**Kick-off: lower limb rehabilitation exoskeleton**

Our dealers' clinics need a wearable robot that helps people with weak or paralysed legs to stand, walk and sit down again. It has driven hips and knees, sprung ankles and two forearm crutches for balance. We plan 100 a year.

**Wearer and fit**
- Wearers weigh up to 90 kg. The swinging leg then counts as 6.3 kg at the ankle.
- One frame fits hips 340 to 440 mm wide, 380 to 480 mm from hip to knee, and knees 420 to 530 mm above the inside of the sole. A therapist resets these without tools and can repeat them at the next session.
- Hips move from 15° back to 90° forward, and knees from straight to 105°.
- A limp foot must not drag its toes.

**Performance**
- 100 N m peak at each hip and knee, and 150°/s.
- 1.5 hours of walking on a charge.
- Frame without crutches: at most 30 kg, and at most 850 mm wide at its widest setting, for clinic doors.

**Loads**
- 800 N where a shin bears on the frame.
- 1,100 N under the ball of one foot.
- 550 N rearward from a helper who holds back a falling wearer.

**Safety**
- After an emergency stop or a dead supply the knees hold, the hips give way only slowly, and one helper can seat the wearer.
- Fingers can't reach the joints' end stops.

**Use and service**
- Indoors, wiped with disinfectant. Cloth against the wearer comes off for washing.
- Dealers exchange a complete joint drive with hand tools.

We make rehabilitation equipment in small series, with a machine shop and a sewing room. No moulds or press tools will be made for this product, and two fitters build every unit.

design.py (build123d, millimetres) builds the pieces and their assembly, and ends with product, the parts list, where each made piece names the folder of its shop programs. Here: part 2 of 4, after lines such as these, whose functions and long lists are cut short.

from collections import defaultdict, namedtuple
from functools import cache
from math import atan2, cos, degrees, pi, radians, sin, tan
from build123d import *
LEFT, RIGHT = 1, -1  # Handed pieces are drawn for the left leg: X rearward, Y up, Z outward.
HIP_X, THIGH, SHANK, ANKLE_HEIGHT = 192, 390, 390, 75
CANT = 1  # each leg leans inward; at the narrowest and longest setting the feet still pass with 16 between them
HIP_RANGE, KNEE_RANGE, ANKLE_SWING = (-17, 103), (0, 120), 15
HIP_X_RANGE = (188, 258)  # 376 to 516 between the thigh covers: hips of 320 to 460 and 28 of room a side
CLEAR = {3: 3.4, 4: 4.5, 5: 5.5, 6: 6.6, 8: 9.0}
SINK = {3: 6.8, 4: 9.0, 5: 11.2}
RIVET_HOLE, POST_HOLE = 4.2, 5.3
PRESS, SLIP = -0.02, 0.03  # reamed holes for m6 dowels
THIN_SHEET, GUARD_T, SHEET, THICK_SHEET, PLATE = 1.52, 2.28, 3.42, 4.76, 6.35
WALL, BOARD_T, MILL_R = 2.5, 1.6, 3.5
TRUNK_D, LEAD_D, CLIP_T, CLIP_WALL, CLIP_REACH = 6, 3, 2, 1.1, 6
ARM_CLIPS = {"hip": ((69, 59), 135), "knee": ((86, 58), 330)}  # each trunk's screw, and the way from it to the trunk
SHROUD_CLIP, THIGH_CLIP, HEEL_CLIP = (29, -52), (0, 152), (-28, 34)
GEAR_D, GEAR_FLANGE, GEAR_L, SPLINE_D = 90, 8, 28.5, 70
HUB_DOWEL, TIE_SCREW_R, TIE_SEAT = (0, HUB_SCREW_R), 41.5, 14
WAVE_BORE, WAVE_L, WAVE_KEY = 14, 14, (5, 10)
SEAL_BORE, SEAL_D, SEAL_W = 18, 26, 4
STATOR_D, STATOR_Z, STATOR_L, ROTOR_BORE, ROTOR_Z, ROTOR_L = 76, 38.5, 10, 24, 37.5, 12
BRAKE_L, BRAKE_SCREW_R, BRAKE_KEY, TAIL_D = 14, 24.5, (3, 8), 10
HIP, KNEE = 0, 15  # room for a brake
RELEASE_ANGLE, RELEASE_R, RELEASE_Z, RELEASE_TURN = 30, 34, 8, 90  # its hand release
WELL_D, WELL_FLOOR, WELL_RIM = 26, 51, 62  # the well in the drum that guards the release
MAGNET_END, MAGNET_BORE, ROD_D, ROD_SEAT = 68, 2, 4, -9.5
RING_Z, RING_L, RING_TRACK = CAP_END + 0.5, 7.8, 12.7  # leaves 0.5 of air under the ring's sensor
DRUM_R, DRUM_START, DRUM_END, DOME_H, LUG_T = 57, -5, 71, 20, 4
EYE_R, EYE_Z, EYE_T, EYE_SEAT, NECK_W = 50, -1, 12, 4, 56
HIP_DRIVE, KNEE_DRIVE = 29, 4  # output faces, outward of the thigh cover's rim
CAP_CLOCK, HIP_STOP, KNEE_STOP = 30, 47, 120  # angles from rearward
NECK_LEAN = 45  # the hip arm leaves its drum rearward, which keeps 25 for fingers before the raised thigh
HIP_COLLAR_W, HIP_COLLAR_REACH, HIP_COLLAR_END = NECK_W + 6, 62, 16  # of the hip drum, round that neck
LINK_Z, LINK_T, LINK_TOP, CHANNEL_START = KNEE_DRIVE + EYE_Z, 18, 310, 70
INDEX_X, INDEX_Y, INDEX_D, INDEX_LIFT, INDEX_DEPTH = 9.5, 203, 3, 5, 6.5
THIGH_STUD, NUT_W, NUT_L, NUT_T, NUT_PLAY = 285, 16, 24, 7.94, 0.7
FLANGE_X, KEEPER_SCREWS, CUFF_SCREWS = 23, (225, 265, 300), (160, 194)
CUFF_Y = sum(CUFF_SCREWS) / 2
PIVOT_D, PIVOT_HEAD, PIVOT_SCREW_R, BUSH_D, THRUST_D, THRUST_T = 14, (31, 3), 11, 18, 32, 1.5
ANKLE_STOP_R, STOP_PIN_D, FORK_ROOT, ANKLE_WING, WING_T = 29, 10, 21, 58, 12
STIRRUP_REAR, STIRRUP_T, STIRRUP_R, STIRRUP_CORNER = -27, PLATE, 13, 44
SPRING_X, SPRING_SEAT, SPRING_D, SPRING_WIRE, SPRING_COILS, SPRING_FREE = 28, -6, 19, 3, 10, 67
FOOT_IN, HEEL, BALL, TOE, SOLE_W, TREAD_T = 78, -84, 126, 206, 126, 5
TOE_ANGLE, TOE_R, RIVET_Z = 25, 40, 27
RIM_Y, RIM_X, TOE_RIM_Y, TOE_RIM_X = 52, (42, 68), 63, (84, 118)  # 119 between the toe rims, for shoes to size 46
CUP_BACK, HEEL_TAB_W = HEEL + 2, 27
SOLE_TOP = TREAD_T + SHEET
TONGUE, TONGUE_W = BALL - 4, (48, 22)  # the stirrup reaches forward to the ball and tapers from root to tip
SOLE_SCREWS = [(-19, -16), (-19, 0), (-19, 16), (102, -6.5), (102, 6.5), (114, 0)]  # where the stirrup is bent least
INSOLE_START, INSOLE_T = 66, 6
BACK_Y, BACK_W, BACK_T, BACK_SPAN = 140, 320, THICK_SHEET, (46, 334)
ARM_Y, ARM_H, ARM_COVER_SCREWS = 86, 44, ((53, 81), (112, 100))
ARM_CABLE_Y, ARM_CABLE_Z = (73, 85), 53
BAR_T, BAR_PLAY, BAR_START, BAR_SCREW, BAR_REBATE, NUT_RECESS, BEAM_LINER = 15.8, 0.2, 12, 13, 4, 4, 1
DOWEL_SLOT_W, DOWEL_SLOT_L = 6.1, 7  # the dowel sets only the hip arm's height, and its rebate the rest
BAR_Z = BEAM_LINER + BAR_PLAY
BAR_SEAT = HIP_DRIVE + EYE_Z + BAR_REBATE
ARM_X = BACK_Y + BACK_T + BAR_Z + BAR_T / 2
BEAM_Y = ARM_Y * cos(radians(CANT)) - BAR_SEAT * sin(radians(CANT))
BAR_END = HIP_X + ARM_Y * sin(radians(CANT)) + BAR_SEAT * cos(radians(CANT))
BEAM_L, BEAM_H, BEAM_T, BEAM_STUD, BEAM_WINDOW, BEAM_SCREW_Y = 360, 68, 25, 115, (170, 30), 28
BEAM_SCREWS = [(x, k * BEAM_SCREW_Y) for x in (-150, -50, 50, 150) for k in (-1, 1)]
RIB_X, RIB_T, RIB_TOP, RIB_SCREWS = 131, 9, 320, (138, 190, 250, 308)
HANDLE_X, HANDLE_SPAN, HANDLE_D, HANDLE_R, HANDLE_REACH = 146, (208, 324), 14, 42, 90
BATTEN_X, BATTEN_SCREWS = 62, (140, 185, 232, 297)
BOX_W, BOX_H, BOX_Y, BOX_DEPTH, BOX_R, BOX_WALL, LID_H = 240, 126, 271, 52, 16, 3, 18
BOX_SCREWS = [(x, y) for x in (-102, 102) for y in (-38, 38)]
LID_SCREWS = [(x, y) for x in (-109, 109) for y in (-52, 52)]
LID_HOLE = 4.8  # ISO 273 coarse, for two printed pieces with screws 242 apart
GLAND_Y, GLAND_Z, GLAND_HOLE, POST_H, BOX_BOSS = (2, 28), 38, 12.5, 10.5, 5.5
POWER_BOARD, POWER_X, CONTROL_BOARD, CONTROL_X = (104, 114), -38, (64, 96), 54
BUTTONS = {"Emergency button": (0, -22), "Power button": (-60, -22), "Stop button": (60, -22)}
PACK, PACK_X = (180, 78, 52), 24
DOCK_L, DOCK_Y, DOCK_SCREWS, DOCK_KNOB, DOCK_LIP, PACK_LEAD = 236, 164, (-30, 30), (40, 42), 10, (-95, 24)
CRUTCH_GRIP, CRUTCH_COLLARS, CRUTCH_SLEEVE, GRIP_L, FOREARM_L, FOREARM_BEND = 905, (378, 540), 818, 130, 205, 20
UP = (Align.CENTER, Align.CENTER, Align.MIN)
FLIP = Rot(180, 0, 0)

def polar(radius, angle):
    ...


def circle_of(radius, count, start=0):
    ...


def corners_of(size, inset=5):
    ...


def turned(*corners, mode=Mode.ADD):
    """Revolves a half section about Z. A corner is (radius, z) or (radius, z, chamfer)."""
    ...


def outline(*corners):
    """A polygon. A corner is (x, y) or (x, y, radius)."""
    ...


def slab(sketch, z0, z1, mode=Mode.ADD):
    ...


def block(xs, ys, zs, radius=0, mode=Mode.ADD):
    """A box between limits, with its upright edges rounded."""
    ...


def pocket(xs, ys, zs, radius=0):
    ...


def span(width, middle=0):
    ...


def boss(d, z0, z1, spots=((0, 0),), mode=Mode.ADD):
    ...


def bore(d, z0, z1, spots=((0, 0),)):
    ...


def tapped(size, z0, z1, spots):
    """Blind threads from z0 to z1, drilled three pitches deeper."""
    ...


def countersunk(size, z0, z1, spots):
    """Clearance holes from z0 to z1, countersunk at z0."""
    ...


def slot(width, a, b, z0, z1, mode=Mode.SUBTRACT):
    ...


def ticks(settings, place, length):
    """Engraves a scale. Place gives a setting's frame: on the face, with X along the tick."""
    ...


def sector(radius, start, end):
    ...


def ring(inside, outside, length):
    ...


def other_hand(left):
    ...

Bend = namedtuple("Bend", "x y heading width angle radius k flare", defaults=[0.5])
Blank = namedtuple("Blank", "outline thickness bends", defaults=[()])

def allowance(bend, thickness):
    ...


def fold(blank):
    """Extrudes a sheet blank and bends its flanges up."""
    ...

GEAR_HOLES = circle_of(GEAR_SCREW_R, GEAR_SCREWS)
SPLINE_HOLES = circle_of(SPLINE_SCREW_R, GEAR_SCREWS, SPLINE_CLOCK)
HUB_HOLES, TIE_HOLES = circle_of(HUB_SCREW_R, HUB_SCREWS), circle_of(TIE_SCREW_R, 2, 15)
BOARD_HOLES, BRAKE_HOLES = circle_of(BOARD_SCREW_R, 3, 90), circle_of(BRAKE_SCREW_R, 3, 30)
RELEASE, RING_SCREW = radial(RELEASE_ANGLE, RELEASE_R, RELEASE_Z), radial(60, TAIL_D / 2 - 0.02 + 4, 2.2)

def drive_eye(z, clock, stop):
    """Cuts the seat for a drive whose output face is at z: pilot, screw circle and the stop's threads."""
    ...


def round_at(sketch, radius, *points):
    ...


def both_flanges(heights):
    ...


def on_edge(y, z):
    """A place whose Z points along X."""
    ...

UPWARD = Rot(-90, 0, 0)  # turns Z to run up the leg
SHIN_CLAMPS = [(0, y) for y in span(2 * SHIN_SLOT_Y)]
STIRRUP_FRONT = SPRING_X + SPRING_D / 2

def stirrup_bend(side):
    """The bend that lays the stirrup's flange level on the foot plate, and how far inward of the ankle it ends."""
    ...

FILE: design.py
def stirrup_blank(side):
    """Its tongue takes the roll-over from the ball to the ankle, so that the foot plate only spreads the load.
    Wearer and frame on the ball, 134 N m, give 310 MPa in the inside corner and 130 at most in the plate."""
    (bend, inward), front = stirrup_bend(side), STIRRUP_FRONT
    middle = bend.y - allowance(bend, STIRRUP_T) - (FOOT_IN - inward)
    (far, near), tip = (span(width, middle) for width in TONGUE_W)
    swing = ANKLE_SWING - degrees(0.3 / ANKLE_STOP_R)
    edge = [(STIRRUP_REAR, far, 8), (front, far, 20), *[(TONGUE, y, 6) for y in tip], (front, near, STIRRUP_CORNER),
            (front, SPRING_SEAT, 0.5), (-front, SPRING_SEAT, 0.5), (-front, SPRING_SEAT - 5, 3), (STIRRUP_REAR, SPRING_SEAT - 14, 6)]
    with BuildSketch() as shape:
        add(outline(*[(side * x, y, r) for x, y, r in edge[::side]]))
        Circle(THRUST_D / 2)
        with Locations(*[(x, SPRING_SEAT) for x in span(2 * SPRING_X)]):
            RectangleRounded(8, 10, 2.5)  # tangs inside the springs
        stop_way = Edge.make_three_point_arc(*[polar(ANKLE_STOP_R, 270 + k * swing) for k in (-1, 0, 1)])
        SlotArc(stop_way, STOP_PIN_D + 0.6, mode=Mode.SUBTRACT)
    return Blank(shape.sketch, STIRRUP_T, [bend])


STIRRUP = Pos(0, 0, STIRRUP_T / 2) * Rot(0, 180, 0)


def sole_place(side):
    """The floor under the middle of the foot, seen from the ankle."""
    return Rot(-CANT, 0, 0) * Plane((0, -ANKLE_HEIGHT, -FOOT_IN), (-side, 0, 0), (0, 1, 0)).location


def stirrup(side, stock=0):
    """Stock is left in the bush's seat, which is ground after hardening."""
    with BuildPart() as piece:
        fold(stirrup_blank(side))
        bore(BUSH_D - 2 * stock, 0, STIRRUP_T)
        bore(4, SOLE_TOP - 1, SOLE_TOP + STIRRUP_T + 1, [STIRRUP.inverse() * sole_place(side) * Pos(*spot) for spot in SOLE_SCREWS])
    return piece.part


def make_left_stirrup():
    return stirrup(LEFT)


def make_right_stirrup():
    return stirrup(RIGHT)


def toe_bend(width, radius):
    return Bend(BALL, 0, 0, width, TOE_ANGLE, radius, 0.5)


def footprint(inset):
    half = SOLE_W / 2 - inset
    return outline((HEEL + inset, -half, half - 16), (TOE - inset, -half, half - 16),
                   (TOE - inset, half, half - 16), (HEEL + inset, half, half - 16))


CUP_RIVETS, HEEL_RIVETS, TOE_POST = (49, 61), (-7, 7), 103


def foot_plate_blank():
    """Two rims and a tab behind carry the heel cup; two wider rims at the ball carry the toe strap."""
    radius = 4.5
    back = radius + SHEET

    def rim(k, y, xs):
        return Bend(sum(xs) / 2, k * (y - back), k * 90, xs[1] - xs[0], 90, radius, 0.43)

    flanges = [(Bend(CUP_BACK + back, 0, 180, HEEL_TAB_W, 90, radius, 0.43), HEEL_RIVETS, RIVET_HOLE)]
    for k in (1, -1):
        for bend, holes, d in ((rim(k, RIM_Y, RIM_X), CUP_RIVETS, RIVET_HOLE), (rim(k, TOE_RIM_Y, TOE_RIM_X), [TOE_POST], POST_HOLE)):
            flanges.append((bend, [k * (bend.x - x) for x in holes], d))
    with BuildSketch() as shape:
        add(footprint(5))
        for bend, holes, d in flanges:
            reach = allowance(bend, SHEET) + RIVET_Z - SOLE_TOP - radius
            with Locations(Pos(bend.x, bend.y) * Rot(0, 0, bend.heading)):
                with Locations(*[(12, y) for y in span(bend.width + 4)]):
                    SlotOverall(30, 4, mode=Mode.SUBTRACT)  # bend reliefs
                RectangleRounded(2 * (reach + 9), bend.width, 5)
                with Locations(*[(reach, y) for y in holes]):
                    Circle(d / 2, mode=Mode.SUBTRACT)
    return Blank(shape.sketch, SHEET, [toe_bend(SOLE_W - 10, TOE_R), *[bend for bend, _, _ in flanges]])


def make_foot_plate():
    with BuildPart() as plate:
        fold(foot_plate_blank())
        countersunk(4, 0, SHEET, SOLE_SCREWS)
    return plate.part


def tread_blank():
    return Blank(footprint(0), TREAD_T, [toe_bend(SOLE_W, TOE_R + SHEET)])


def make_tread():
    with BuildPart() as tread:
        fold(tread_blank())
    return tread.part


def insole_blank():
    """Forked, it lies on both sides of the stirrup's tongue and level with it."""
    waist, half = RIM_Y - 9, TOE_RIM_Y - 9
    side = [(TONGUE + 1, -TONGUE_W[1] / 2 - 1, 6), (INSOLE_START, 2 - TONGUE_W[0] / 2, 2), (INSOLE_START, -waist, 4),
            (TOE_RIM_X[0], -half, 4), (TOE - 10, -half, 40)]
    return Blank(outline(*side, *[(x, -y, r) for x, y, r in reversed(side)]), INSOLE_T, [toe_bend(2 * half, TOE_R - INSOLE_T)])


def make_insole():
    with BuildPart() as insole:
        fold(insole_blank())
    return insole.part


def heel_outline():
    rear, front = HEEL + 11, STIRRUP_REAR - 1
    return outline((rear, -50, 38), (front, -50, 2), (front, 50, 2), (rear, 50, 38))


def make_heel_pad():
    with BuildPart() as pad:
        slab(heel_outline(), 0, INSOLE_T)
    return pad.part


# ---------------------------------------------------------------- Pelvis and back unit

BAR_HOLES = [(ARM_X, y) for y in span(2 * BAR_SCREW, ARM_Y)]
DOWEL_SLOT = [(x, ARM_Y) for x in span(DOWEL_SLOT_L - DOWEL_SLOT_W, ARM_X)]


def on_neck(across, along):
    """A point of the hip arm's leaning neck: rearward of its middle line, and out from the axis."""
    return tuple(Vector(across, along).rotate(Axis.Z, -NECK_LEAN))[:2]


def neck_meets(across, height):
    """Where a line along the neck reaches a height."""
    return across / cos(radians(NECK_LEAN)) + height * tan(radians(NECK_LEAN)), height


@cache
def make_left_hip_arm():
    """Reaches forward from the width slide and slants down to the eye that carries the hip drive."""
    inner, (low, high), half, end = HIP_DRIVE + EYE_Z, span(ARM_H, ARM_Y), NECK_W / 2, ARM_X + 18
    outer = inner + EYE_T
    with BuildPart() as arm:
        with BuildSketch(Plane.XY.offset(inner)) as shape:
            Circle(EYE_R)
            add(outline(on_neck(-half, 0), on_neck(half, 0), (*neck_meets(half, low), 20), (end, low, 6), (end, high, 6),
                        (*neck_meets(-half, high), 30)))
            round_at(shape, 5, on_neck(-half, 41), on_neck(half, 41))
        extrude(amount=EYE_T)
        drive_eye(HIP_DRIVE, -NECK_LEAN, HIP_STOP)
        pocket(span(BAR_T + 0.08, ARM_X), (low - 1, high + 1), (inner, BAR_SEAT))  # its flanks carry the hip's torque
        bore(CLEAR[8], inner, outer, BAR_HOLES)
        slot(DOWEL_SLOT_W, *DOWEL_SLOT, inner, outer)
        bore(4, inner, outer, [*ARM_COVER_SCREWS, *[spot for spot, _ in ARM_CLIPS.values()]])
    return arm.part


def make_right_hip_arm():
    return other_hand(make_left_hip_arm())


@cache
def make_left_arm_cover():
    """Open below and behind; both trunks run between its outer wall and the arm."""
    half, start, rear, low, high, inner, outer = NECK_W / 2 + 5, 45, BACK_Y - 4, DRUM_R + 2.5, 113, 14, 62
    seat = HIP_DRIVE + EYE_Z + EYE_T

    def plan(wall, beyond):
        return outline(on_neck(wall - half, start - beyond), on_neck(half + beyond, start - beyond), neck_meets(half + beyond, low - beyond),
                       (rear + beyond, low - beyond), (rear + beyond, high - wall), (*neck_meets(wall - half, high - wall), 30 - wall))

    with BuildPart() as cover:
        slab(plan(0, 0), inner, outer)
        ridge = [e for e in cover.edges().filter_by(Plane.XY) if e.center().Y > low + 1 and e.center().X < rear - 1]
        fillet(ridge, 5)
        slab(plan(WALL, 1), inner + WALL, outer - WALL, Mode.SUBTRACT)
        bore(2 * DRUM_R + 3, inner, outer)
        collar = outline(*[on_neck(*corner) for corner in ((-40, 0), (40, 0), (40, HIP_COLLAR_REACH + 1.5), (-40, HIP_COLLAR_REACH + 1.5))])
        slab(collar, inner, HIP_DRIVE + HIP_COLLAR_END + 1.5, Mode.SUBTRACT)
        block((rear - 6, rear - 3), (low, high - 1), (seat + 0.5, outer - 2))
        bore(TRUNK_D + 0.4, rear - 7, rear, [on_edge(y, ARM_CABLE_Z) for y in ARM_CABLE_Y])
        pocket((rear - 7, rear), (low - 1, ARM_CABLE_Y[1]), span(TRUNK_D - 0.6, ARM_CABLE_Z))  # the trunks push in from below
        boss(13, seat, outer - 1, ARM_COVER_SCREWS)
        bore(CLEAR[4], seat, outer, ARM_COVER_SCREWS)
        bore(8.4, seat + 4, outer, ARM_COVER_SCREWS)
    return cover.part


def make_right_arm_cover():
    return other_hand(make_left_arm_cover())


BAR_FACE = Pos(BAR_END, 0, 0) * Rot(0, 0, -CANT) * Rot(0, 90, 0)


def make_width_slide():
    """Its slanted end gives the leg its lean; recessed on both faces, it serves either side."""
    near, far = (BEAM_STUD + HIP_X - x for x in reversed(HIP_X_RANGE))
    with BuildPart() as bar:
        block((BAR_START, BAR_END + 10), span(ARM_H - 0.1), span(BAR_T), 2)
        split(bisect_by=Plane(BAR_FACE), keep=Keep.BOTTOM)
        slot(CLEAR[6], (near + 0.3, 0), (far - 0.3, 0), *span(BAR_T))
        for face in span(BAR_T):
            pocket((near - 15, far + 15), span(NUT_W + NUT_PLAY), span(2 * NUT_RECESS, face), MILL_R)
        for turn in (Rot(), FLIP):  # read at the crossbeam's end
            ticks(HIP_X_RANGE, lambda x: turn * Pos(BEAM_L / 2 + HIP_X - x, 15, BAR_T / 2) * Rot(0, 0, 90), 6)
        tapped(8, 0, -20, [BAR_FACE * Pos(0, y) for y in span(2 * BAR_SCREW)])
        bore(6 + PRESS, 0, -15, [BAR_FACE])
    return bar.part


STUD_HOLES = [(x, 0) for x in span(2 * BEAM_STUD)]
RIB_BOLTS = [(x, y) for x in span(2 * RIB_X) for y in span(2 * BEAM_SCREW_Y)]
RIB_HOLES = [(x, y) for x in span(2 * RIB_X) for y in RIB_SCREWS]


def make_crossbeam():
    with BuildPart() as beam:
        block(span(BEAM_L), span(BEAM_H), (0, BEAM_T), 4)
        pocket(span(BEAM_L + 2), span(ARM_H), (0, BAR_Z + BAR_T + BEAM_LINER))
        pocket(*map(span, BEAM_WINDOW), (0, BEAM_T), 10)
        bore(CLEAR[6], 0, BEAM_T, STUD_HOLES)
        bore(CLEAR[5], 0, BEAM_T, RIB_BOLTS)
        tapped(5, 0, 11, BEAM_SCREWS)
    return beam.part


def nut_windows(y, thickness):
    for x, _ in STUD_HOLES:
        pocket(span(NUT_L + NUT_PLAY, x), span(NUT_W + NUT_PLAY, y), (0, thickness), 2)


def make_beam_liner():
    """The width slides run between this and the plate liner; the levers' studs keep it in place."""
    with BuildPart() as liner:
        block(span(BEAM_L - 1), span(ARM_H - 0.4), (0, BEAM_LINER), 2)
        pocket(*map(span, BEAM_WINDOW), (0, BEAM_LINER), 10)
        bore(CLEAR[6], 0, BEAM_LINER, STUD_HOLES)
    return liner.part


def make_plate_liner():
    with BuildPart() as liner:
        block(span(BACK_W), span(ARM_H - 0.4), (0, BEAM_LINER), 2)
        pocket(*map(span, BEAM_WINDOW), (0, BEAM_LINER), 10)
        nut_windows(0, BEAM_LINER)
    return liner.part


def make_back_rib():
    """Stands on edge behind the back plate and reaches over the crossbeam, X rearward.
    The two carry belts and handles: the hips' 200 N m give 110 MPa."""
    (low, high), foot = span(BEAM_H, BEAM_Y), BEAM_T + 18
    with BuildPart() as rib:
        slab(outline((BEAM_T, low), (foot, low, 8), (foot, BEAM_Y - 10, 40), (foot + 7, high + 2, 25), (27, high + 48, 120),
                     (18, RIB_SCREWS[2], 120), (18, RIB_TOP, 8), (0, RIB_TOP), (0, high + 7, 1), (BEAM_T, high + 7, 6.5)), *span(RIB_T))
        tapped(5, 0, 12.6, [on_edge(y, 0) for y in RIB_SCREWS])
        tapped(5, BEAM_T, BEAM_T + 12.6, [on_edge(y, 0) for y in span(2 * BEAM_SCREW_Y, BEAM_Y)])
    return rib.part


BATTEN_HOLES = [(x, y) for x in span(2 * BATTEN_X) for y in BATTEN_SCREWS]
DOCK_HOLES = [(x, y) for x in DOCK_SCREWS for y in span(30)]
HANDLE_HOLES = [(x, y) for x in span(2 * HANDLE_X) for y in HANDLE_SPAN]


def shifted(spots, dx=0, dy=0):
    return [(x + dx, y + dy) for x, y in spots]


def make_back_plate():
    with BuildPart() as plate:
        block(span(BACK_W), BACK_SPAN, (0, BACK_T), 10)
        pocket(span(84), span(96, BOX_Y - 10), (0, BACK_T), 14)
        pocket(span(42), span(70, DOCK_Y), (0, BACK_T), 14)
        nut_windows(BEAM_Y, BACK_T)
        for k in (1, -1):
            pocket((k * 6, k * 90), span(24, BEAM_Y), (0, BACK_T), 10)
            for heights in ((130, 216), span(46, BOX_Y)):
                pocket((k * 78, k * 122), heights, (0, BACK_T), 14)
        countersunk(5, 0, BACK_T, shifted(BEAM_SCREWS + RIB_BOLTS, dy=BEAM_Y) + RIB_HOLES)
        bore(CLEAR[6], 0, BACK_T, HANDLE_HOLES)
        bore(4, 0, BACK_T, BATTEN_HOLES + shifted(BOX_SCREWS, dy=BOX_Y) + shifted(DOCK_HOLES, dy=DOCK_Y))
    return plate.part


def make_belt_batten():
    with BuildPart() as batten:
        block(span(18), (BATTEN_SCREWS[0] - 8, BATTEN_SCREWS[-1] + 8), (0, THIN_SHEET), 6)
        bore(CLEAR[4], 0, THIN_SHEET, [(0, y) for y in BATTEN_SCREWS])
    return batten.part


def make_helper_handle():
    low, high = HANDLE_SPAN
    with BuildPart() as handle:
        with BuildLine() as path:
            FilletPolyline((0, low, 0), (0, low, HANDLE_REACH), (0, high, HANDLE_REACH), (0, high, 0), radius=HANDLE_R)
        with BuildSketch(), Locations((0, low)):
            Circle(HANDLE_D / 2)
        sweep(path=path.wire())
        tapped(6, 0, 15, [(0, low), (0, high)])
    return handle.part


POWER_POSTS, CONTROL_POSTS = shifted(corners_of(POWER_BOARD), POWER_X), shifted(corners_of(CONTROL_BOARD), CONTROL_X)


def make_control_box():
    with BuildPart() as box:
        block(span(BOX_W), span(BOX_H), (0, BOX_DEPTH), BOX_R)
        pocket(span(BOX_W - 2 * BOX_WALL), span(BOX_H - 2 * BOX_WALL), (BOX_WALL, BOX_DEPTH), BOX_R - BOX_WALL)
        boss(15, 1, BOX_DEPTH, LID_SCREWS)
        bore(5, BOX_DEPTH - 10, BOX_DEPTH, LID_SCREWS)
        boss(7, 1, POST_H, POWER_POSTS + CONTROL_POSTS)
        bore(2.3, 1.5, POST_H, POWER_POSTS + CONTROL_POSTS)
        boss(11, 1, BOX_BOSS, BOX_SCREWS)
        bore(CLEAR[4], 0, BOX_BOSS, BOX_SCREWS)
        for y in GLAND_Y:  # a trunk lifts out with its gland and plugs
            pocket(span(BOX_W + 2), span(GLAND_HOLE, y), (GLAND_Z, BOX_DEPTH))
        bore(GLAND_HOLE, *span(BOX_W + 2), [on_edge(y, GLAND_Z) for y in GLAND_Y])
        bore(20, -BOX_H, -BOX_H / 2 + BOX_WALL + 1, [Pos(PACK_LEAD[0], 0, PACK_LEAD[1]) * UPWARD])
    return box.part


def make_control_lid():
    with BuildPart() as lid:
        block(span(BOX_W), span(BOX_H), (0, LID_H), BOX_R)
        fillet(lid.edges().group_by(Axis.Z)[-1], 10)
        with BuildPart(mode=Mode.SUBTRACT) as room:
            block(span(BOX_W - 2 * BOX_WALL), span(BOX_H - 2 * BOX_WALL), (0, LID_H - BOX_WALL), BOX_R - BOX_WALL)
            fillet(room.edges().group_by(Axis.Z)[-1], 10 - BOX_WALL)
            bore(14, 0, LID_H, LID_SCREWS)
        for k in (-1, 1):  # lips that locate it
            edge = k * (BOX_H / 2 - BOX_WALL - 0.3)
            block(span(160), (edge, edge - 2 * k), (-3, 3))
            block(span(160), (edge, edge + k), (0, 3))
            for y in GLAND_Y:  # tongues that close the glands' slots
                block(span(BOX_WALL - 0.8, k * (BOX_W - BOX_WALL) / 2), span(GLAND_HOLE - 0.8, y), (GLAND_Z + 6.6 - BOX_DEPTH, 1))
        bore(LID_HOLE, 0, LID_H, LID_SCREWS)
        bore(8.4, 6, LID_H, LID_SCREWS)
        bore(16.3, 0, LID_H, BUTTONS.values())
        for y in range(-4, 37, 5):  # vents, which also let the buzzer be heard
            for x in span(96):
                slot(2, (x - 18, y), (x + 18, y), LID_H - BOX_WALL, LID_H)
    return lid.part


PACK_END, PACK_Z = PACK_X - PACK[0] / 2, BOX_WALL + 1.5
DOCK_TOP, SOCKET_FLANGE, KNOB_BOSS = PACK_Z + PACK[2] + 0.8 + BOX_WALL, 2, 10
PACK_KNOB = Pos(DOCK_KNOB[0], -PACK[1] / 2, DOCK_KNOB[1]) * Rot(90, 0, 0)
PACK_SOCKET = Pos(PACK_END - 6, 0, PACK_LEAD[1]) * Rot(0, 90, 0)
SOCKET_SCREWS = [(0, y) for y in span(28)]


def make_battery_dock():
    """The pack is laid in from behind and pushed sideways under a lip, onto its socket. A knob from below keeps it there.
    Ramped runners bring it on line, and a thumb in the notch behind the lip pushes it off again."""
    inside, roof = PACK[1] + 1.2, DOCK_TOP - BOX_WALL
    with BuildPart() as dock:
        block(span(DOCK_L), span(inside + 2 * BOX_WALL), (0, DOCK_TOP))
        fillet(dock.edges().filter_by(Axis.Y).group_by(Axis.Z)[-1].sort_by(Axis.X)[-1], 20)
        pocket((PACK_END, DOCK_L), span(inside), (PACK_Z, roof))
        pocket((PACK_END + DOCK_LIP, DOCK_L), span(inside), (PACK_Z, DOCK_TOP))
        pocket((-DOCK_L / 2 + BOX_WALL, PACK_END - 16), span(inside), (0, roof))
        block((PACK_END - 26, PACK_END - 15), span(34), (35, roof))
        pocket((PACK_END - 23, PACK_END + DOCK_LIP + 9), span(28), (38, DOCK_TOP), 8)
        pocket((DOCK_KNOB[0] + 20, DOCK_KNOB[0] + 52), span(inside + 10), (DOCK_TOP - 22, DOCK_TOP))  # for finger and thumb
        for k in (1, -1):
            wall, crest = k * (inside / 2 + 1), k * (PACK[1] / 2 + 0.2)
            runner = outline(*[(PACK_END - 1, crest), (PACK_END + 60, crest), (PACK_END + 74, wall), (PACK_END - 1, wall)][::k])
            for z in (14, 34):
                slab(runner, *span(4, z))
        pocket((PACK_END - 6, PACK_END + 1), span(37), span(17, PACK_LEAD[1]))
        pocket((PACK_END - 17, PACK_END), span(17), span(10, PACK_LEAD[1]))
        bore(2.3, -11, 1, [PACK_SOCKET * Pos(*spot) for spot in SOCKET_SCREWS])
        countersunk(4, PACK_Z - 1, 0, DOCK_HOLES)
        bore(SINK[4] + 0.4, PACK_Z - 1, PACK_Z, DOCK_HOLES)
        boss(18, 2, KNOB_BOSS, [PACK_KNOB])
        bore(CLEAR[6] + 0.6, 0, KNOB_BOSS, [PACK_KNOB])
        bore(20, inside / 2 - 1, 60, [Pos(PACK_LEAD[0], 0, PACK_LEAD[1]) * UPWARD])
    return dock.part


def square_board(size):
    with BuildPart() as board:
        block(span(size[0]), span(size[1]), (0, BOARD_T))
        bore(3.2, 0, BOARD_T, corners_of(size))
    return board.part


def make_power_board():
    return square_board(POWER_BOARD)


def make_controller_board():
    return square_board(CONTROL_BOARD)


# ---------------------------------------------------------------- Belts, cuffs and straps

class Hoop:
    """The line round a trunk or limb: a rounded polygon, given by the corners (x, y, radius) of its +X half.
    A station is the distance along it from where it crosses -Y."""

    def __init__(self, *half):
        corners = [*half, *[(-x, y, r) for x, y, r in reversed(half)]]
        here, heading, self.length, self.runs = Vector(0, half[0][1]), 0, 0, []
        start = here
        for (x, y, radius), following in zip(corners, [*corners[1:], (start.X, start.Y)]):
            turn = (degrees(atan2(following[1] - y, following[0] - x)) - heading) % 360
            reach = radius * tan(radians(turn / 2))
            entry = Vector(x, y) - Vector(polar(reach, heading))
            self.runs += [(self.length, here, heading, None), (self.length + (entry - here).length, entry, heading, radius)]
            self.length = self.runs[-1][0] + radius * radians(turn)
            heading += turn
            here = Vector(x, y) + Vector(polar(reach, heading))
        self.runs.append((self.length, here, heading, None))
        self.length += (start - here).length

    def run(self, station):
        """The straight or arc that a station lies on: its first station, first point, heading and radius."""
        return [run for run in self.runs if run[0] <= station % self.length][-1]

    def place(self, station, lift=0, z=0):
        """On the hoop, or so far outside it: X along it, Y along its axis and Z outward."""
        first, point, heading, radius = self.run(station)
        gone = station % self.length - first
        start = Plane(point + Vector(0, 0, z), polar(1, heading), polar(1, heading - 90)).location
        along = Pos(0, 0, -radius) * Rot(0, degrees(gone / radius), 0) * Pos(0, 0, radius) if radius else Pos(gone, 0, 0)
        return start * along * Pos(0, 0, lift)

    def station(self, x, y):
        """Of a point on one of the straights."""
        for first, point, heading, radius in self.runs:
            way = Vector(x, y) - point
            if not radius and (way - Vector(polar(way.length, heading))).length < 0.01:
                return first + way.length

    def stretches(self, start, end):
        """The straights and arcs between two stations: from, to and radius."""
        marks = sorted(run[0] + k * self.length for run in self.runs[1:] for k in (-1, 0, 1))
        marks = [start, *[m for m in marks if start + 0.01 < m < end - 0.01], end]
        return [(a, b, self.run((a + b) / 2)[3]) for a, b in zip(marks, marks[1:])]


class Folded(Hoop):
    """The line of a belt that lies round a hoop, so far outside it. Both ends pass through a buckle and double back."""

    def __init__(self, hoop, lift, bars, tails, fold_r):
        self.hoop, self.lift, self.first = hoop, lift, bars[1]
        last, top, turn = bars[0] + hoop.length, lift + 2 * fold_r, (pi * fold_r, -fold_r)
        fixed, free = ([(length, radius and -radius) for length, radius in reversed(self.along(a, b, top))]
                       for a, b in ((self.first, self.first + tails[1]), (last - tails[0], last)))
        start = Plane(hoop.place(self.first + tails[1], top))
        here, heading, self.length, self.runs = start.origin, degrees(atan2(-start.x_dir.Y, -start.x_dir.X)), 0, []
        for length, radius in [*fixed, turn, *self.along(self.first, last, lift), turn, *free]:
            self.runs.append((self.length, here, heading, radius))
            swing = degrees(length / radius) if radius else 0
            here += Vector(polar(2 * radius * sin(radians(swing / 2)) if radius else length, heading + swing / 2))
            heading, self.length = heading + swing, self.length + length
        self.lead = sum(length for length, _ in [*fixed, turn])

    def along(self, start, end, lift):
        return [((b - a) * (1 + lift / radius), radius + lift) if radius else (b - a, None) for a, b, radius in self.hoop.stretches(start, end)]

    def over_station(self, station):
        """Its own station, over one of the hoop."""
        return self.lead + sum(length for length, _ in self.along(self.first, station, self.lift))


# A strip that lies round a hoop, lifted off it by the layers beneath. Holes are (station, z, diameter).
Band = namedtuple("Band", "hoop start end lift thickness height corner holes", defaults=[()])


def over(band):
    return band.lift + band.thickness


def facing(pad, thickness=1.5, hem=4):
    """The hook-and-loop cloth that is sewn on a pad, inside its bound edge."""
    return Band(pad.hoop, pad.start + hem, pad.end - hem, over(pad), thickness, pad.height - 2 * hem, max(pad.corner - hem, 2), pad.holes)


def wrap(band):
    hoop, half, r = band.hoop, band.height / 2, band.corner

    def point(station, lift):
        return hoop.place(station, lift).position

    with BuildPart() as strip:
        with BuildSketch():
            with BuildLine():
                for lift in (band.lift, over(band)):
                    for a, b, radius in hoop.stretches(band.start, band.end):
                        if radius:
                            ThreePointArc(point(a, lift), point((a + b) / 2, lift), point(b, lift))
                        else:
                            Line(point(a, lift), point(b, lift))
                for end in (band.start, band.end):
                    Line(point(end, band.lift), point(end, over(band)))
            make_face()
        extrude(amount=half, both=True)
        for end, inward in ((band.start, 1), (band.end, -1)):
            for k in (1, -1):
                with BuildSketch(Plane(hoop.place(end, over(band) + 1))):
                    with Locations((inward * (r - 1) / 2, k * (half - (r - 1) / 2))):
                        Rectangle(r + 1, r + 1)
                    with Locations((inward * r, k * (half - r))):
                        Circle(r + 0.02, mode=Mode.SUBTRACT)
                extrude(amount=-(band.thickness + 2 + r / 3), mode=Mode.SUBTRACT)
        for station, z, d in band.holes:
            bore(d, -1, band.thickness + 1, [hoop.place(station, band.lift, z)])
    return strip.part


PAD_T, BELT_T = 5, 6.5  # a pad, and a pad with its facing
SPACER_D = 8  # the belts hang on spacers under their battens
BELT_BACK = BACK_Y - BELT_T
CHEST_Z, WAIST_Z, WING_Z, WING_DROOP, BELLY_DROP = 265, 163, 194, 13, 24
CHEST = Hoop((52, -124, 200), (170, -94, 92), (170, BELT_BACK, 95))
WAIST_X, WING_LIFT, WAIST_LIFT = 186, 13, 17.5
WAIST = Hoop((62, -134, 220), (WAIST_X, -96, 94), (WAIST_X, BELT_BACK - WAIST_LIFT, 78))
WING = Pos(0, 10, WING_Z) * Rot(WING_DROOP, 0, 0) * Pos(0, -10, 0)


def batten_holes(hoop, z):
    return [(hoop.length / 2 + x, y - z, SPACER_D + 0.6) for x, y in BATTEN_HOLES if abs(y - z) < 45]


CHEST_PAD = Band(CHEST, -60, CHEST.length - 62, 0, PAD_T, 114, 8, batten_holes(CHEST, CHEST_Z))
BUCKLE_AT, BUCKLE_WINDOW, BUCKLE_BAR, PLY_GAP = 10, (14, 106.4), 6.5, 4
CHEST_LINE = Folded(CHEST, PAD_T, span(BUCKLE_WINDOW[0], BUCKLE_AT), (210, 32), BELT_T - PAD_T + PLY_GAP / 2)
CHEST_BELT = facing(CHEST_PAD)._replace(hoop=CHEST_LINE, start=0, end=CHEST_LINE.length - 1, lift=0,
                                        holes=[(CHEST_LINE.over_station(station), z, d) for station, z, d in CHEST_PAD.holes])
BUCKLE_TAB = Band(CHEST, 24, 48, BELT_T, PLY_GAP, 104, 3)  # sewn into the fixed end
CHEST_HOOK = Band(CHEST, -204, -124, BELT_T, PLY_GAP, 100, 4)  # under the free end, which lets out by 115 and takes in by 200
CHEST_FLAP = Band(CHEST, -138, -28, BELT_T + PLY_GAP + CHEST_BELT.thickness, 3, 108, 24)
CHEST_LOOP = Band(CHEST, -134, -124, over(facing(CHEST_FLAP)), 2, 104, 3)
# The waist belt's parts slide over each other: the belly part lies innermost, the wings over it, and the back part, to which
# they are sewn, outermost. Of 1,145 round, it lets out to 1,250 and takes in to 900, where the wings meet; lapped, to 700.
WAIST_PAD = Band(WAIST, WAIST.station(WAIST_X, -20), WAIST.station(-WAIST_X, -20), WAIST_LIFT, PAD_T, 84, 10, batten_holes(WAIST, WAIST_Z))
BELLY_PAD = Band(WAIST, -138, 138, 0, PAD_T, 130, 16)
WAIST_WEBBING = Band(WAIST, -230, 230, BELT_T, 1.5, 80, 3)
WAIST_WING = Band(WAIST, 120, WAIST.station(WAIST_X, 28), WING_LIFT, 3, 94, 16)
WAIST_HOOK = Band(WAIST, WAIST_WING.start + 2, WAIST_WEBBING.end, over(WAIST_WEBBING), WING_LIFT - over(WAIST_WEBBING), 76, 8)
BELLY_PANEL = Band(WAIST, -94, 94, over(WAIST_WEBBING), 3, 132, 14)
WAIST_LOOP = Band(WAIST, 98, 108, over(WAIST_WEBBING), 2, 100, 3)

CUFF, CUFF_OPENING = Hoop((81, -78, 50), (81, 78, 76)), -214  # -Y is toward the link
CUFF_POSTS = [(CUFF.station(81, -13), z, POST_HOLE) for z in span(36)]
THIGH_PAD = Band(CUFF, CUFF_OPENING, CUFF.length + CUFF_OPENING - 2, 0, PAD_T, 86, 6, [(station, z, 13) for station, z, _ in CUFF_POSTS])
THIGH_STRAP = facing(THIGH_PAD)._replace(holes=CUFF_POSTS)
THIGH_TAIL = Band(CUFF, CUFF_OPENING - 44, -36, BELT_T, 1.5, 78, 4)  # sewn to one end, it hooks onto the other over 170: girths to 630
THIGH_LOOP = Band(CUFF, -180, -168, over(THIGH_TAIL), 2, 88, 3)
THIGH_SHELL = Band(CUFF, -31, 180, BELT_T, PLATE, 64, 8, CUFF_POSTS)
SHELL_HOLES = [CUFF.place(x, BELT_T, y - CUFF_Y) for x, y in both_flanges(CUFF_SCREWS)]

SHIN = Hoop((56, -65, 44), (56, 52, 50))
SHIN_HOLES = [(x, y, 5.8) for x, y in SHIN_CLAMPS]  # for tee nuts
SHIN_PAD = Band(SHIN, -103, 103, 0, PAD_T, 182, 14)
SHIN_FACING = facing(SHIN_PAD)._replace(holes=[(x, y, 16) for x, y in SHIN_CLAMPS])
SHIN_SHELL = Band(SHIN, -64, 64, BELT_T, 3, 144, 26, SHIN_HOLES)
# The band is bolted between shell and plate. The calf straps are sewn to its short end; its long end goes round the calf
# and hooks onto them over 115. The tab, which hooks on at both ends and is set back for a thin calf, bridges the band's ends.
# The cuff closes on girths of 335 to 450
SHIN_BAND = Band(SHIN, 145 - SHIN.length, 100, over(SHIN_SHELL), 2, 76, 8, SHIN_HOLES)
CALF_STRAP, CALF_STRAPS = Band(SHIN, 65, 266, BELT_T, 2, 54, 6), span(56)

CALF_TAB, CALF_TAB_Z = Band(SHIN, 30, 195, over(facing(SHIN_BAND)), 1.5, 72, 24), 43

CUP_Z, INSTEP_POST, INSTEP_LEAN, TOE_LEAN = 63, (0, 86), 38, 20
CUP = Hoop((RIM_Y, CUP_BACK, 38), (RIM_Y, TOE, 38))  # -Y is rearward
CUP_HOLES = [(*INSTEP_POST, POST_HOLE), (*HEEL_CLIP, RIVET_HOLE), *[(x, RIVET_Z, RIVET_HOLE) for x in CUP_RIVETS]]
HEEL_CUP = Band(CUP, -CUP.station(RIM_Y, RIM_X[1]), CUP.station(RIM_Y, RIM_X[1]), 0, 3, 94, 12,
                [(k * CUP.station(RIM_Y, x), z - CUP_Z, d) for k in (1, -1) for x, z, d in CUP_HOLES]
                + [(y, RIVET_Z - CUP_Z, RIVET_HOLE) for y in HEEL_RIVETS])


def foot_strap(half, reach, width):
    """Half an arch over the shoe, from a screw post at the side. A tab closes the two halves."""
    hoop = Hoop((half, -reach, half - 6), (half, reach, 10))
    post = hoop.station(half, 0)
    return Band(hoop, 1, post + 15, 0, 3, width, 6, [(post, 0, POST_HOLE)])


TOE_STRAP, INSTEP_STRAP = foot_strap(TOE_RIM_Y, 88, 44), foot_strap(RIM_Y + HEEL_CUP.thickness, 104, 60)
TOE_TAB = Band(TOE_STRAP.hoop, -36, 44, 4, 2, 42, 18)
INSTEP_TAB = Band(INSTEP_STRAP.hoop, -42, 50, 4, 2, 52, 22)
BACK_PAD_W, BACK_PAD_SPAN, BACK_PAD_T = 156, (122, 320), 15
SACRAL_W, SACRAL_SPAN, SACRAL_T = BACK_W + 16, (BACK_SPAN[0] - 10, 120), 20
SACRAL_BACKING_T = BELT_T + BACK_PAD_T - SACRAL_T


def make_chest_pad():
    return wrap(CHEST_PAD)


def make_chest_belt():
    return wrap(CHEST_BELT)


def make_chest_hook():
    return wrap(CHEST_HOOK)


def make_chest_flap():
    return wrap(CHEST_FLAP)


def make_chest_flap_facing():
    return wrap(facing(CHEST_FLAP))


def make_chest_loop():
    return wrap(CHEST_LOOP)


def make_waist_pad():
    return wrap(WAIST_PAD)


def make_waist_facing():
    return wrap(facing(WAIST_PAD))


def make_belly_pad():
    return wrap(BELLY_PAD)


def make_belly_facing():
    return wrap(facing(BELLY_PAD))


def make_waist_webbing():
    return wrap(WAIST_WEBBING)


def make_waist_wing():
    return wrap(WAIST_WING)


def make_waist_hook():
    return wrap(WAIST_HOOK)


def make_wing_facing():
    return wrap(facing(WAIST_WING))


def make_belly_panel():
    return wrap(BELLY_PANEL)


def make_panel_facing():
    return wrap(facing(BELLY_PANEL))


def make_waist_loop():
    return wrap(WAIST_LOOP)


def make_thigh_pad():
    return wrap(THIGH_PAD)


def make_thigh_strap():
    return wrap(THIGH_STRAP)


def make_thigh_tail():
    return wrap(THIGH_TAIL)


def make_thigh_loop():
    return wrap(THIGH_LOOP)


def make_shin_pad():
    return wrap(SHIN_PAD)


def make_shin_facing():
    return wrap(SHIN_FACING)


def make_shin_band():
    return wrap(SHIN_BAND)


def make_shin_band_facing():
    return wrap(facing(SHIN_BAND))


def make_calf_strap():
    return wrap(CALF_STRAP)


def make_calf_facing():
    return wrap(facing(CALF_STRAP, 1))


def make_calf_tab():
    return wrap(CALF_TAB)


def make_calf_tab_facing():
    return wrap(facing(CALF_TAB, 1))


def make_heel_cup():
    return wrap(HEEL_CUP)


def make_toe_strap():
    return wrap(TOE_STRAP)


def make_toe_facing():
    return wrap(facing(TOE_STRAP, 1))


def make_toe_tab():
    return wrap(TOE_TAB)


def make_toe_tab_facing():
    return wrap(facing(TOE_TAB, 1))


def make_instep_strap():
    return wrap(INSTEP_STRAP)


def make_instep_facing():
    return wrap(facing(INSTEP_STRAP, 1))


def make_instep_tab():
    return wrap(INSTEP_TAB)


def make_instep_tab_facing():
    return wrap(facing(INSTEP_TAB, 1))


def make_thigh_shell():
    with BuildPart() as shell:
        add(wrap(THIGH_SHELL))
        countersunk(4, 0, THIGH_SHELL.thickness, SHELL_HOLES)
    return shell.part


def make_shin_shell():
    return wrap(SHIN_SHELL)


def make_chest_buckle():
    """The hips' peak torque pulls the belt with 380 N, which gives 140 MPa in the bars."""
    with BuildPart() as buckle:
        block(*[span(size + 2 * BUCKLE_BAR) for size in BUCKLE_WINDOW], (0, SHEET), 5)
        pocket(*map(span, BUCKLE_WINDOW), (0, SHEET), 1.5)
    return buckle.part


def make_buckle_tab():
    return wrap(BUCKLE_TAB)


def make_back_cushion():
    """Notches in the sides take the battens and their screw heads."""
    with BuildPart() as cushion:
        block(span(BACK_PAD_W), BACK_PAD_SPAN, (0, BACK_PAD_T), 8)
        for k in (1, -1):
            pocket((k * (BATTEN_X - 10), k * BACK_PAD_W), (BATTEN_SCREWS[0] - 9, BATTEN_SCREWS[-1] + 9), (0, BACK_PAD_T), 4)
    return cushion.part


def sacral_layer(thickness):
    with BuildPart() as layer:
        block(span(SACRAL_W), SACRAL_SPAN, (0, thickness), 14)
    return layer.part


def make_sacral_cushion():
    """Covers the back plate below the belt, and stands over its edges. A stride's 300 N press it with 11 kPa."""
    return sacral_layer(SACRAL_T)


def make_sacral_backing():
    return sacral_layer(SACRAL_BACKING_T)


def make_back_cloth():
    """The harness is sewn as a whole, and comes off for washing by the eight screws behind these holes."""
    (low, step), wide, narrow = SACRAL_SPAN, SACRAL_W / 2, BACK_PAD_W / 2
    side = [(wide, low, 14), (wide, step, 14), (narrow, step, 8), (narrow, BACK_PAD_SPAN[1], 8)]
    with BuildPart() as cloth:
        slab(outline(*side, *[(-x, y, r) for x, y, r in reversed(side)]), 0, 2)
        bore(9, 0, 2, BATTEN_HOLES)
    return cloth.part


GRIPS = {"Cup": SHEET + HEEL_CUP.thickness, "Clip": HEEL_CUP.thickness + CLIP_T}  # of the rivets


# ---------------------------------------------------------------- Bought parts, to their catalogue sizes

def screw(head, d, length, key, top):
    with BuildPart() as piece:
        turned((0, -length), (d / 2, -length, d / 10), *head, (0, top))
        with BuildSketch(Plane.XY.offset(top)):
            RegularPolygon(key / 2, 6, major_radius=False)
        extrude(amount=-0.4 * d, mode=Mode.SUBTRACT)
    return piece.part


def make_cap_screw(d, length):
    across, key = {3: (5.5, 2.5), 4: (7, 3), 6: (10, 5), 8: (13, 6)}[d]
    return screw([(d / 2, 0), (across / 2, 0), (across / 2, d, d / 10)], d, length, key, d)


def make_button_screw(d, length):
    across, key = {3: (5.7, 2), 4: (7.6, 2.5), 5: (9.5, 3), 6: (10.5, 4)}[d]
    head = [(d / 2, 0), (across / 2, 0), (across / 2, 0.1 * d), (0.4 * across, 0.35 * d), (0.24 * across, 0.55 * d)]
    return screw(head, d, length, key, 0.55 * d)


def make_sunk_screw(d, length):
    return screw([(d / 2, -0.62 * d), (1.12 * d, 0)], d, length, {3: 2, 4: 2.5, 5: 3}[d], 0)


def make_tapping_screw(length):
    return screw([(1.45, 0), (2.75, 0), (2.75, 2.4, 0.9)], 2.9, length, 2, 2.4)


def make_set_screw(d, length):
    return screw([(d / 2, 0)], d, length, d / 2, 0)


def make_strap_screw():
    return screw([(2, 0), (6, 0), (6, 1.2, 0.8)], 4, 7, 2.5, 1.2)


def make_strap_post():
    with BuildPart() as post:
        turned((2, -6.5), (2.55, -6.5), (2.55, 0), (6, 0), (6, 1, 0.6), (2, 1))
    return post.part


def make_dog_screw():
    with BuildPart() as piece:
        turned((0, 0), (2, 0), (2, 3), (3, 3), (3, 10, 0.5), (0, 10))
        with BuildSketch(Plane.XY.offset(10)):
            RegularPolygon(1.5, 6, major_radius=False)
        extrude(amount=-3, mode=Mode.SUBTRACT)
    return piece.part


def hexagon(flats, z0, z1):
    with BuildSketch() as shape:
        RegularPolygon(flats / 2, 6, major_radius=False)
    slab(shape.sketch, z0, z1)


def make_lock_nut():
    with BuildPart() as nut:
        hexagon(10, 0, 5.2)
        boss(9, 5.2, 7)
        bore(6, 0, 7)
    return nut.part


def make_gland_nut():
    with BuildPart() as nut:
        hexagon(18, 0, 6)
        bore(12, 0, 6)
    return nut.part


def make_gland():
    with BuildPart() as gland:
        turned((0, -8), (6, -8), (6, 5.5), (8.4, 5.5), (8.4, 17), (6, 22), (0, 22))
        hexagon(15, 0, 3.5)
        bore(TRUNK_D + 0.2, -8, 22)
    return gland.part


def make_standoff(length):
    with BuildPart() as post:
        hexagon(5.5, 0, length)
        boss(3, -6, 0)
        bore(3, length - 6, length)
    return post.part


def make_dowel(d, length):
    with BuildPart() as pin:
        turned((0, 0), (d / 2, 0, d / 10), (d / 2, length, d / 10), (0, length))
    return pin.part


def make_rivet(grip):
    with BuildPart() as rivet:
        turned((0, 2.2), (2.2, 1.6), (3.5, 0), (2, 0), (2, -grip), (3.5, -grip), (2.2, -grip - 1.6), (0, -grip - 2.2))
    return rivet.part


def make_key(width, length):
    with BuildPart() as key:
        with BuildSketch(Plane.YZ):
            SlotOverall(length, width, rotation=90)
        extrude(amount=width)
    return key.part


def make_o_ring(inside):
    with BuildPart() as seal:
        Torus(inside / 2 + 0.75, 0.75)
    return seal.part


def make_circlip():
    with BuildPart() as clip:
        boss(17.6, 0, 1)
        bore(13.4, 0, 1)
        pocket((-10, 0), span(2), (0, 1))
    return clip.part


def make_shaft_seal():
    with BuildPart() as seal:
        turned((SEAL_D / 2, 0), (SEAL_D / 2, SEAL_W), (10, SEAL_W), (SEAL_BORE / 2, 1.5), (SEAL_BORE / 2, 0.8), (10, 0.8),
               (11, 3), (12, 3), (12, 0))
    return seal.part


def make_grommet():
    with BuildPart() as grommet:
        turned((1.6, -1.5), (5, -1.5), (5, -0.25), (3.5, -0.25), (3.5, WALL), (5, WALL), (5, WALL + 1.5, 0.6), (1.6, WALL + 1.5))
    return grommet.part


def make_lead_grommet():
    with BuildPart() as grommet:
        turned((2.7, -7), (3.6, -7, 0.3), (3.6, 0), (3.9, 0), (3.9, 1), (2.7, 1, 0.3))
    return grommet.part


def make_flexspline():
    """The hat, with the outer ring of the cross roller bearing and an O-ring groove."""
    with BuildPart() as hat:
        turned((37, GEAR_FLANGE), (GEAR_D / 2, GEAR_FLANGE, 0.4), (GEAR_D / 2, GEAR_L, 0.4), (39.75, GEAR_L), (39.75, GEAR_L - 1.2),
               (37.75, GEAR_L - 1.2), (37.75, GEAR_L), (35, GEAR_L), (35, GEAR_L - 0.8), (24.6, GEAR_L - 0.8, 0.6), (24.6, 0.5),
               (25.2, 0.5), (25.2, GEAR_L - 1.4), (37, GEAR_L - 1.4), (37, 20), (39.5, 17.5), (37, 15))
        bore(CLEAR[3], 0, GEAR_L, GEAR_HOLES)
        bore(3.2, 0, GEAR_L, TIE_HOLES)
        bore(5.8, 0, TIE_SEAT, TIE_HOLES)
    return hat.part


def make_circular_spline():
    """With the inner ring and rollers of the cross roller bearing, and an O-ring groove."""
    with BuildPart() as spline:
        turned((25.3, 0), (26.75, 0), (26.75, 1.2), (28.75, 1.2), (28.75, 0), (SPLINE_D / 2, 0, 0.4), (SPLINE_D / 2, 10), (36.95, 10),
               (36.95, 15.02), (39.43, 17.5), (36.95, 19.98), (36.95, 25), (27, 25), (27, 10), (25.3, 10))
        bore(3, 0, 7, SPLINE_HOLES)
    return spline.part


def make_wave_generator():
    with BuildPart() as cam:
        turned((WAVE_BORE / 2, 0), (12, 0), (12, 2), (18, 2), (18, 0.8), (24.55, 0.8, 0.4), (24.55, 8.8, 0.4), (18, 8.8), (18, 7),
               (12, 7), (12, WAVE_L), (WAVE_BORE / 2, WAVE_L, 0.3))
        pocket((0, WAVE_BORE / 2 + 2.3), span(WAVE_KEY[0]), (0, WAVE_L))
    return cam.part


def make_stator():
    with BuildPart() as stator:
        turned((23.5, 0), (25, 0), (25, -4, 1.5), (35.5, -4, 1.5), (35.5, 0), (STATOR_D / 2, 0, 0.3), (STATOR_D / 2, STATOR_L),
               (35.5, STATOR_L), (35.5, STATOR_L + 3.5, 1.5), (25, STATOR_L + 3.5, 1.5), (25, STATOR_L), (23.5, STATOR_L))
    return stator.part


def make_brake_body():
    """Coil housing, armature, cover plate and the bearing of the hand release."""
    with BuildPart() as bearing:
        boss(10, -7, 0)
        slab(sector(6, -20, RELEASE_TURN + 20), -2, 0, Mode.SUBTRACT)
    with BuildPart() as brake:
        turned((9.5, 0), (28, 0), (28, BRAKE_L, 0.5), (12, BRAKE_L), (12, 12), (21.5, 12), (21.5, 9), (9.5, 9))
        add(bearing.part.moved(RELEASE))
        bore(5, -6.5, 0, [RELEASE])
        bore(6.5, -5.5, -4, [RELEASE])
        bore(CLEAR[3], 0, BRAKE_L, BRAKE_HOLES)
    return brake.part


def make_brake_cam():
    """A quarter turn lifts the armature and goes past centre, so that the brake's own springs keep it open."""
    with BuildPart() as cam:
        turned((0, -6.4), (2.46, -6.4), (2.46, -5.45), (3.2, -5.45), (3.2, -4.05), (2.46, -4.05), (2.46, 2), (0, 2))
        slab(sector(5, -20, 20), -1.9, 0)
        block(span(3.4), span(3.4), (2, 11))
    return cam.part


def make_brake_lever():
    """A wing that is pushed onto the cam's square through the drum. It lies in a well, where a knock can't turn it."""
    floor, top = WELL_FLOOR - RELEASE_R + 1, WELL_RIM - RELEASE_R - 0.5
    with BuildPart() as lever:
        turned((0, 2), (4, 2, 0.5), (4, floor), (10, floor), (10, floor + 1.5), (0, floor + 1.5))
        block(span(19), span(4), (floor + 1, top), 1.5)
        pocket(span(3.4), span(3.4), (2, 12))
    return lever.part


def make_brake_disc():
    with BuildPart() as disc:
        turned((TAIL_D / 2, 0.5, 0.3), (8.5, 0.5), (8.5, 9.1), (20.5, 9.1), (20.5, 11.9), (8.5, 11.9), (8.5, KNEE + 0.5), (TAIL_D / 2, KNEE + 0.5))
        pocket((0, TAIL_D / 2 + 1.4), span(BRAKE_KEY[0]), (0, 20))
    return disc.part


def make_encoder_ring():
    """A set screw holds it, so that it comes off for work on the brake or the motor."""
    inner, outer = span(4, RING_TRACK)
    with BuildPart() as wheel:
        turned((TAIL_D / 2, 0, 0.3), (9, 0), (9, 4.2), (outer, 4.2), (outer, RING_L), (inner, RING_L), (inner, 5.2), (TAIL_D / 2, 5.2))
        bore(3, -5, 1, [RING_SCREW])
    return wheel.part


def make_cam_lever(stud):
    """Shut, with its handle along -Y. A screwdriver turns the stud in the cam's pin, which sets the force whichever way the handle lies."""
    with BuildPart() as lever:
        boss(6, -stud, 0)
        boss(14, 0, 3)
        with BuildSketch(Plane.YZ):
            with Locations((0, 9)):
                Circle(7)
            add(outline((0, 15), (-30, 14, 40), (-60, 9, 1.5), (-60, 5, 1.5), (-30, 9, 40), (0, 7)))
        extrude(amount=6.5, both=True)
        bore(6, 13.5, 17)
        pocket(span(5), span(1), (12, 14))
    return lever.part


def make_index_body():
    with BuildPart() as body:
        turned((0, -5.6), (4, -5.6, 0.6), (4, 0), (0, 0))
        hexagon(10, 0, 3)
        boss(9, 3, 12)
        bore(INDEX_D + 0.06, -6, 12)
        bore(5.6, 0, INDEX_LIFT + 2)
    return body.part


def make_index_pin():
    """Its spring keeps it in the slide, where it bears the 700 N that the cuffs lift with 100 MPa of shear."""
    r, tip = INDEX_D / 2, EYE_T - LINK_T - INDEX_LIFT + 0.5
    with BuildPart() as pin:
        turned((0, tip), (r, tip, 0.4), (r, 0), (2.7, 0), (2.7, 2), (r, 2), (r, 12.2), (4.8, 12.2), (4.8, 6), (6.5, 6),
               (6.5, 11), (9, 14), (9, 17, 1), (0, 17))
    return pin.part


def star_knob(*stud):
    with BuildPart() as knob:
        turned(*stud, (7, 0), (7, 9), (12.5, 12), (12.5, 23, 2), (0, 23))
        bore(6, 9, 24, circle_of(13.5, 6))
    return knob.part


def make_battery_knob():
    return star_knob((0, -20), (3, -20, 0.5), (3, 0))


def make_shin_knob():
    return star_knob((0, -30), (3, -30, 0.5), (3, -19), (2.25, -18), (2.25, 0))


PLUG_L = 22


def make_sole_plug():
    with BuildPart() as plug:
        boss(TRUNK_D + 0.1, *span(PLUG_L))
        boss(7.6, 5, PLUG_L / 2)
    return plug.part


def make_tee_nut():
    with BuildPart() as nut:
        turned((2, -6), (2.75, -6), (2.75, 0), (7.5, 0), (7.5, 1), (2, 1))
    return nut.part


def clip_eye(d):
    """Where a cable lies in its clip, from the screw's foot."""
    return CLIP_REACH + d / 2, 0, d / 2 + CLIP_WALL


def make_cable_clip(d):
    eye = Pos(clip_eye(d)) * UPWARD
    with BuildPart() as clip:
        block((-5, clip_eye(d)[0]), span(9.5), (0, CLIP_T))
        boss(d + 2 * CLIP_WALL - 0.1, *span(9.5), [eye])
        bore(d + 0.1, *span(10), [eye])
        bore(CLEAR[4], 0, CLIP_T)
    return clip.part


def make_emergency_button():
    with BuildPart() as button:
        turned((0, -28), (8, -28), (8, 0), (12, 0), (12, 5), (7, 5), (7, 10), (20, 12), (20, 20, 3), (0, 22))
    return button.part


def make_power_button():
    """Sunk in a collar, so that a hand that reaches for the stop button can't press it."""
    with BuildPart() as button:
        turned((0, -24), (8, -24), (8, 0), (11, 0), (11, 8, 0.5), (8.5, 8), (8.5, 2), (6, 2), (6, 3.5, 0.5), (0, 3.5))
    return button.part


def make_stop_button():
    with BuildPart() as button:
        turned((0, -24), (8, -24), (8, 0), (9.5, 0), (9.5, 3), (6, 3), (6, 6), (12, 7), (12, 11, 2), (0, 12))
    return button.part


def make_panel_nut():
    with BuildPart() as nut:
        hexagon(19, 0, 3)
        bore(16, 0, 3)
    return nut.part


def make_battery():
    with BuildPart() as pack:
        block(span(PACK[0], PACK_X), span(PACK[1]), (PACK_Z, PACK_Z + PACK[2]))
        fillet(pack.edges(), 4)
        pocket((PACK_END - 1, PACK_END + 8), span(16.2), span(8.4, PACK_LEAD[1]))
        bore(6, -12, 0, [PACK_KNOB])
    return pack.part


def make_battery_socket():
    with BuildPart() as socket:
        block(span(16), span(36), (0, SOCKET_FLANGE), 4)
        block(span(8.2), span(16), (-9, 13), 1.5)
        chamfer(socket.edges().group_by(Axis.Z)[-1], 1.2)
        bore(3.2, 0, SOCKET_FLANGE, SOCKET_SCREWS)
    return socket.part


def make_sole_sensor():
    with BuildPart() as film:
        slab(heel_outline(), 0, 0.8)
    return film.part


TIP_R = 21  # A crutch's origin is the centre of its tip's round sole; its grip points along +X.


def make_crutch_tip():
    with BuildPart() as tip:
        Sphere(TIP_R, arc_size2=0, align=(Align.CENTER, Align.CENTER, Align.MAX))
        turned((0, 0), (TIP_R, 0), (15, 14), (14, 30, 2), (9.5, 30), (9.5, 4), (0, 4))
    return tip.part


def make_crutch_shaft():
    """Three telescoping tubes of 19, 22 and 25, with a collar at each step."""
    low, high = CRUTCH_COLLARS
    with BuildPart() as shaft:
        turned((8, 4), (9.5, 4), (9.5, low - 14), (13.5, low - 14, 2), (13, low + 12), (11, low + 16), (11, high - 8), (15.5, high - 6, 2),
               (15.5, high + 4, 2), (12.5, high + 10), (12.5, CRUTCH_SLEEVE + 50), (11, CRUTCH_SLEEVE + 50), (11, high + 12), (8, low))
    return shaft.part


def make_crutch_head():
    """Sleeve, grip, forearm stem and open cuff."""
    elbow = Pos(0, 0, CRUTCH_GRIP) * Rot(0, -FOREARM_BEND, 0)
    with BuildPart() as grip:
        turned((0, 0), (14, 0), (17, 60), (15, GRIP_L - 28), (22, GRIP_L - 14), (22, GRIP_L, 5), (11, GRIP_L), (11, GRIP_L - 3), (0, GRIP_L - 3))
    with BuildPart() as cuff:
        boss(102, -60, 60)
        bore(93, -60, 60)
        with BuildSketch(Plane.XZ):
            add(outline((-60, -58), (0, -24, 60), (50, 8, 12), (50, 42, 8), (0, 22, 60), (-60, 22)))
        extrude(amount=60, both=True, mode=Mode.INTERSECT)
        pocket((0, 60), span(18), span(140))
    with BuildPart() as head:
        turned((12.5, CRUTCH_SLEEVE), (15, CRUTCH_SLEEVE, 1), (16.5, CRUTCH_GRIP), (0, CRUTCH_GRIP),
               (0, CRUTCH_SLEEVE + 50), (12.5, CRUTCH_SLEEVE + 50))
        with Locations(elbow):
            Sphere(18)
            Cone(15, 9, FOREARM_L, align=UP)
        add(grip.part.moved(on_edge(0, CRUTCH_GRIP)))
        add(cuff.part.moved(elbow * Pos(55, 0, FOREARM_L)))
    return head.part


def make_crutch_reflector():
    with BuildPart() as lens:
        turned((0, -3), (11, -3), (11, 2, 1.5), (0, 3))
    return lens.part


def make_crutch_remote():
    """Clipped round the grip, with two keys under the forefinger"""
    with BuildPart() as remote:
        block((12, 23), span(22), (GRIP_L - 42, GRIP_L - 28), 3)
        boss(36, GRIP_L - 42, GRIP_L - 28)
        turned((0, 60), (17, 60), (15, GRIP_L - 28), (0, GRIP_L - 28), mode=Mode.SUBTRACT)
        pocket((-20, 0), span(10), (0, GRIP_L))
        boss(7, 22, 24.5, [on_edge(y, GRIP_L - 35) for y in span(9)])
    return remote.part


def make_rotor():
    return ring(ROTOR_BORE, 46, ROTOR_L)


def make_encoder_magnet():
    """Passes through the rotor shaft, so that the output hub comes off with its rod."""
    return ring(MAGNET_BORE, 4.5, 3)
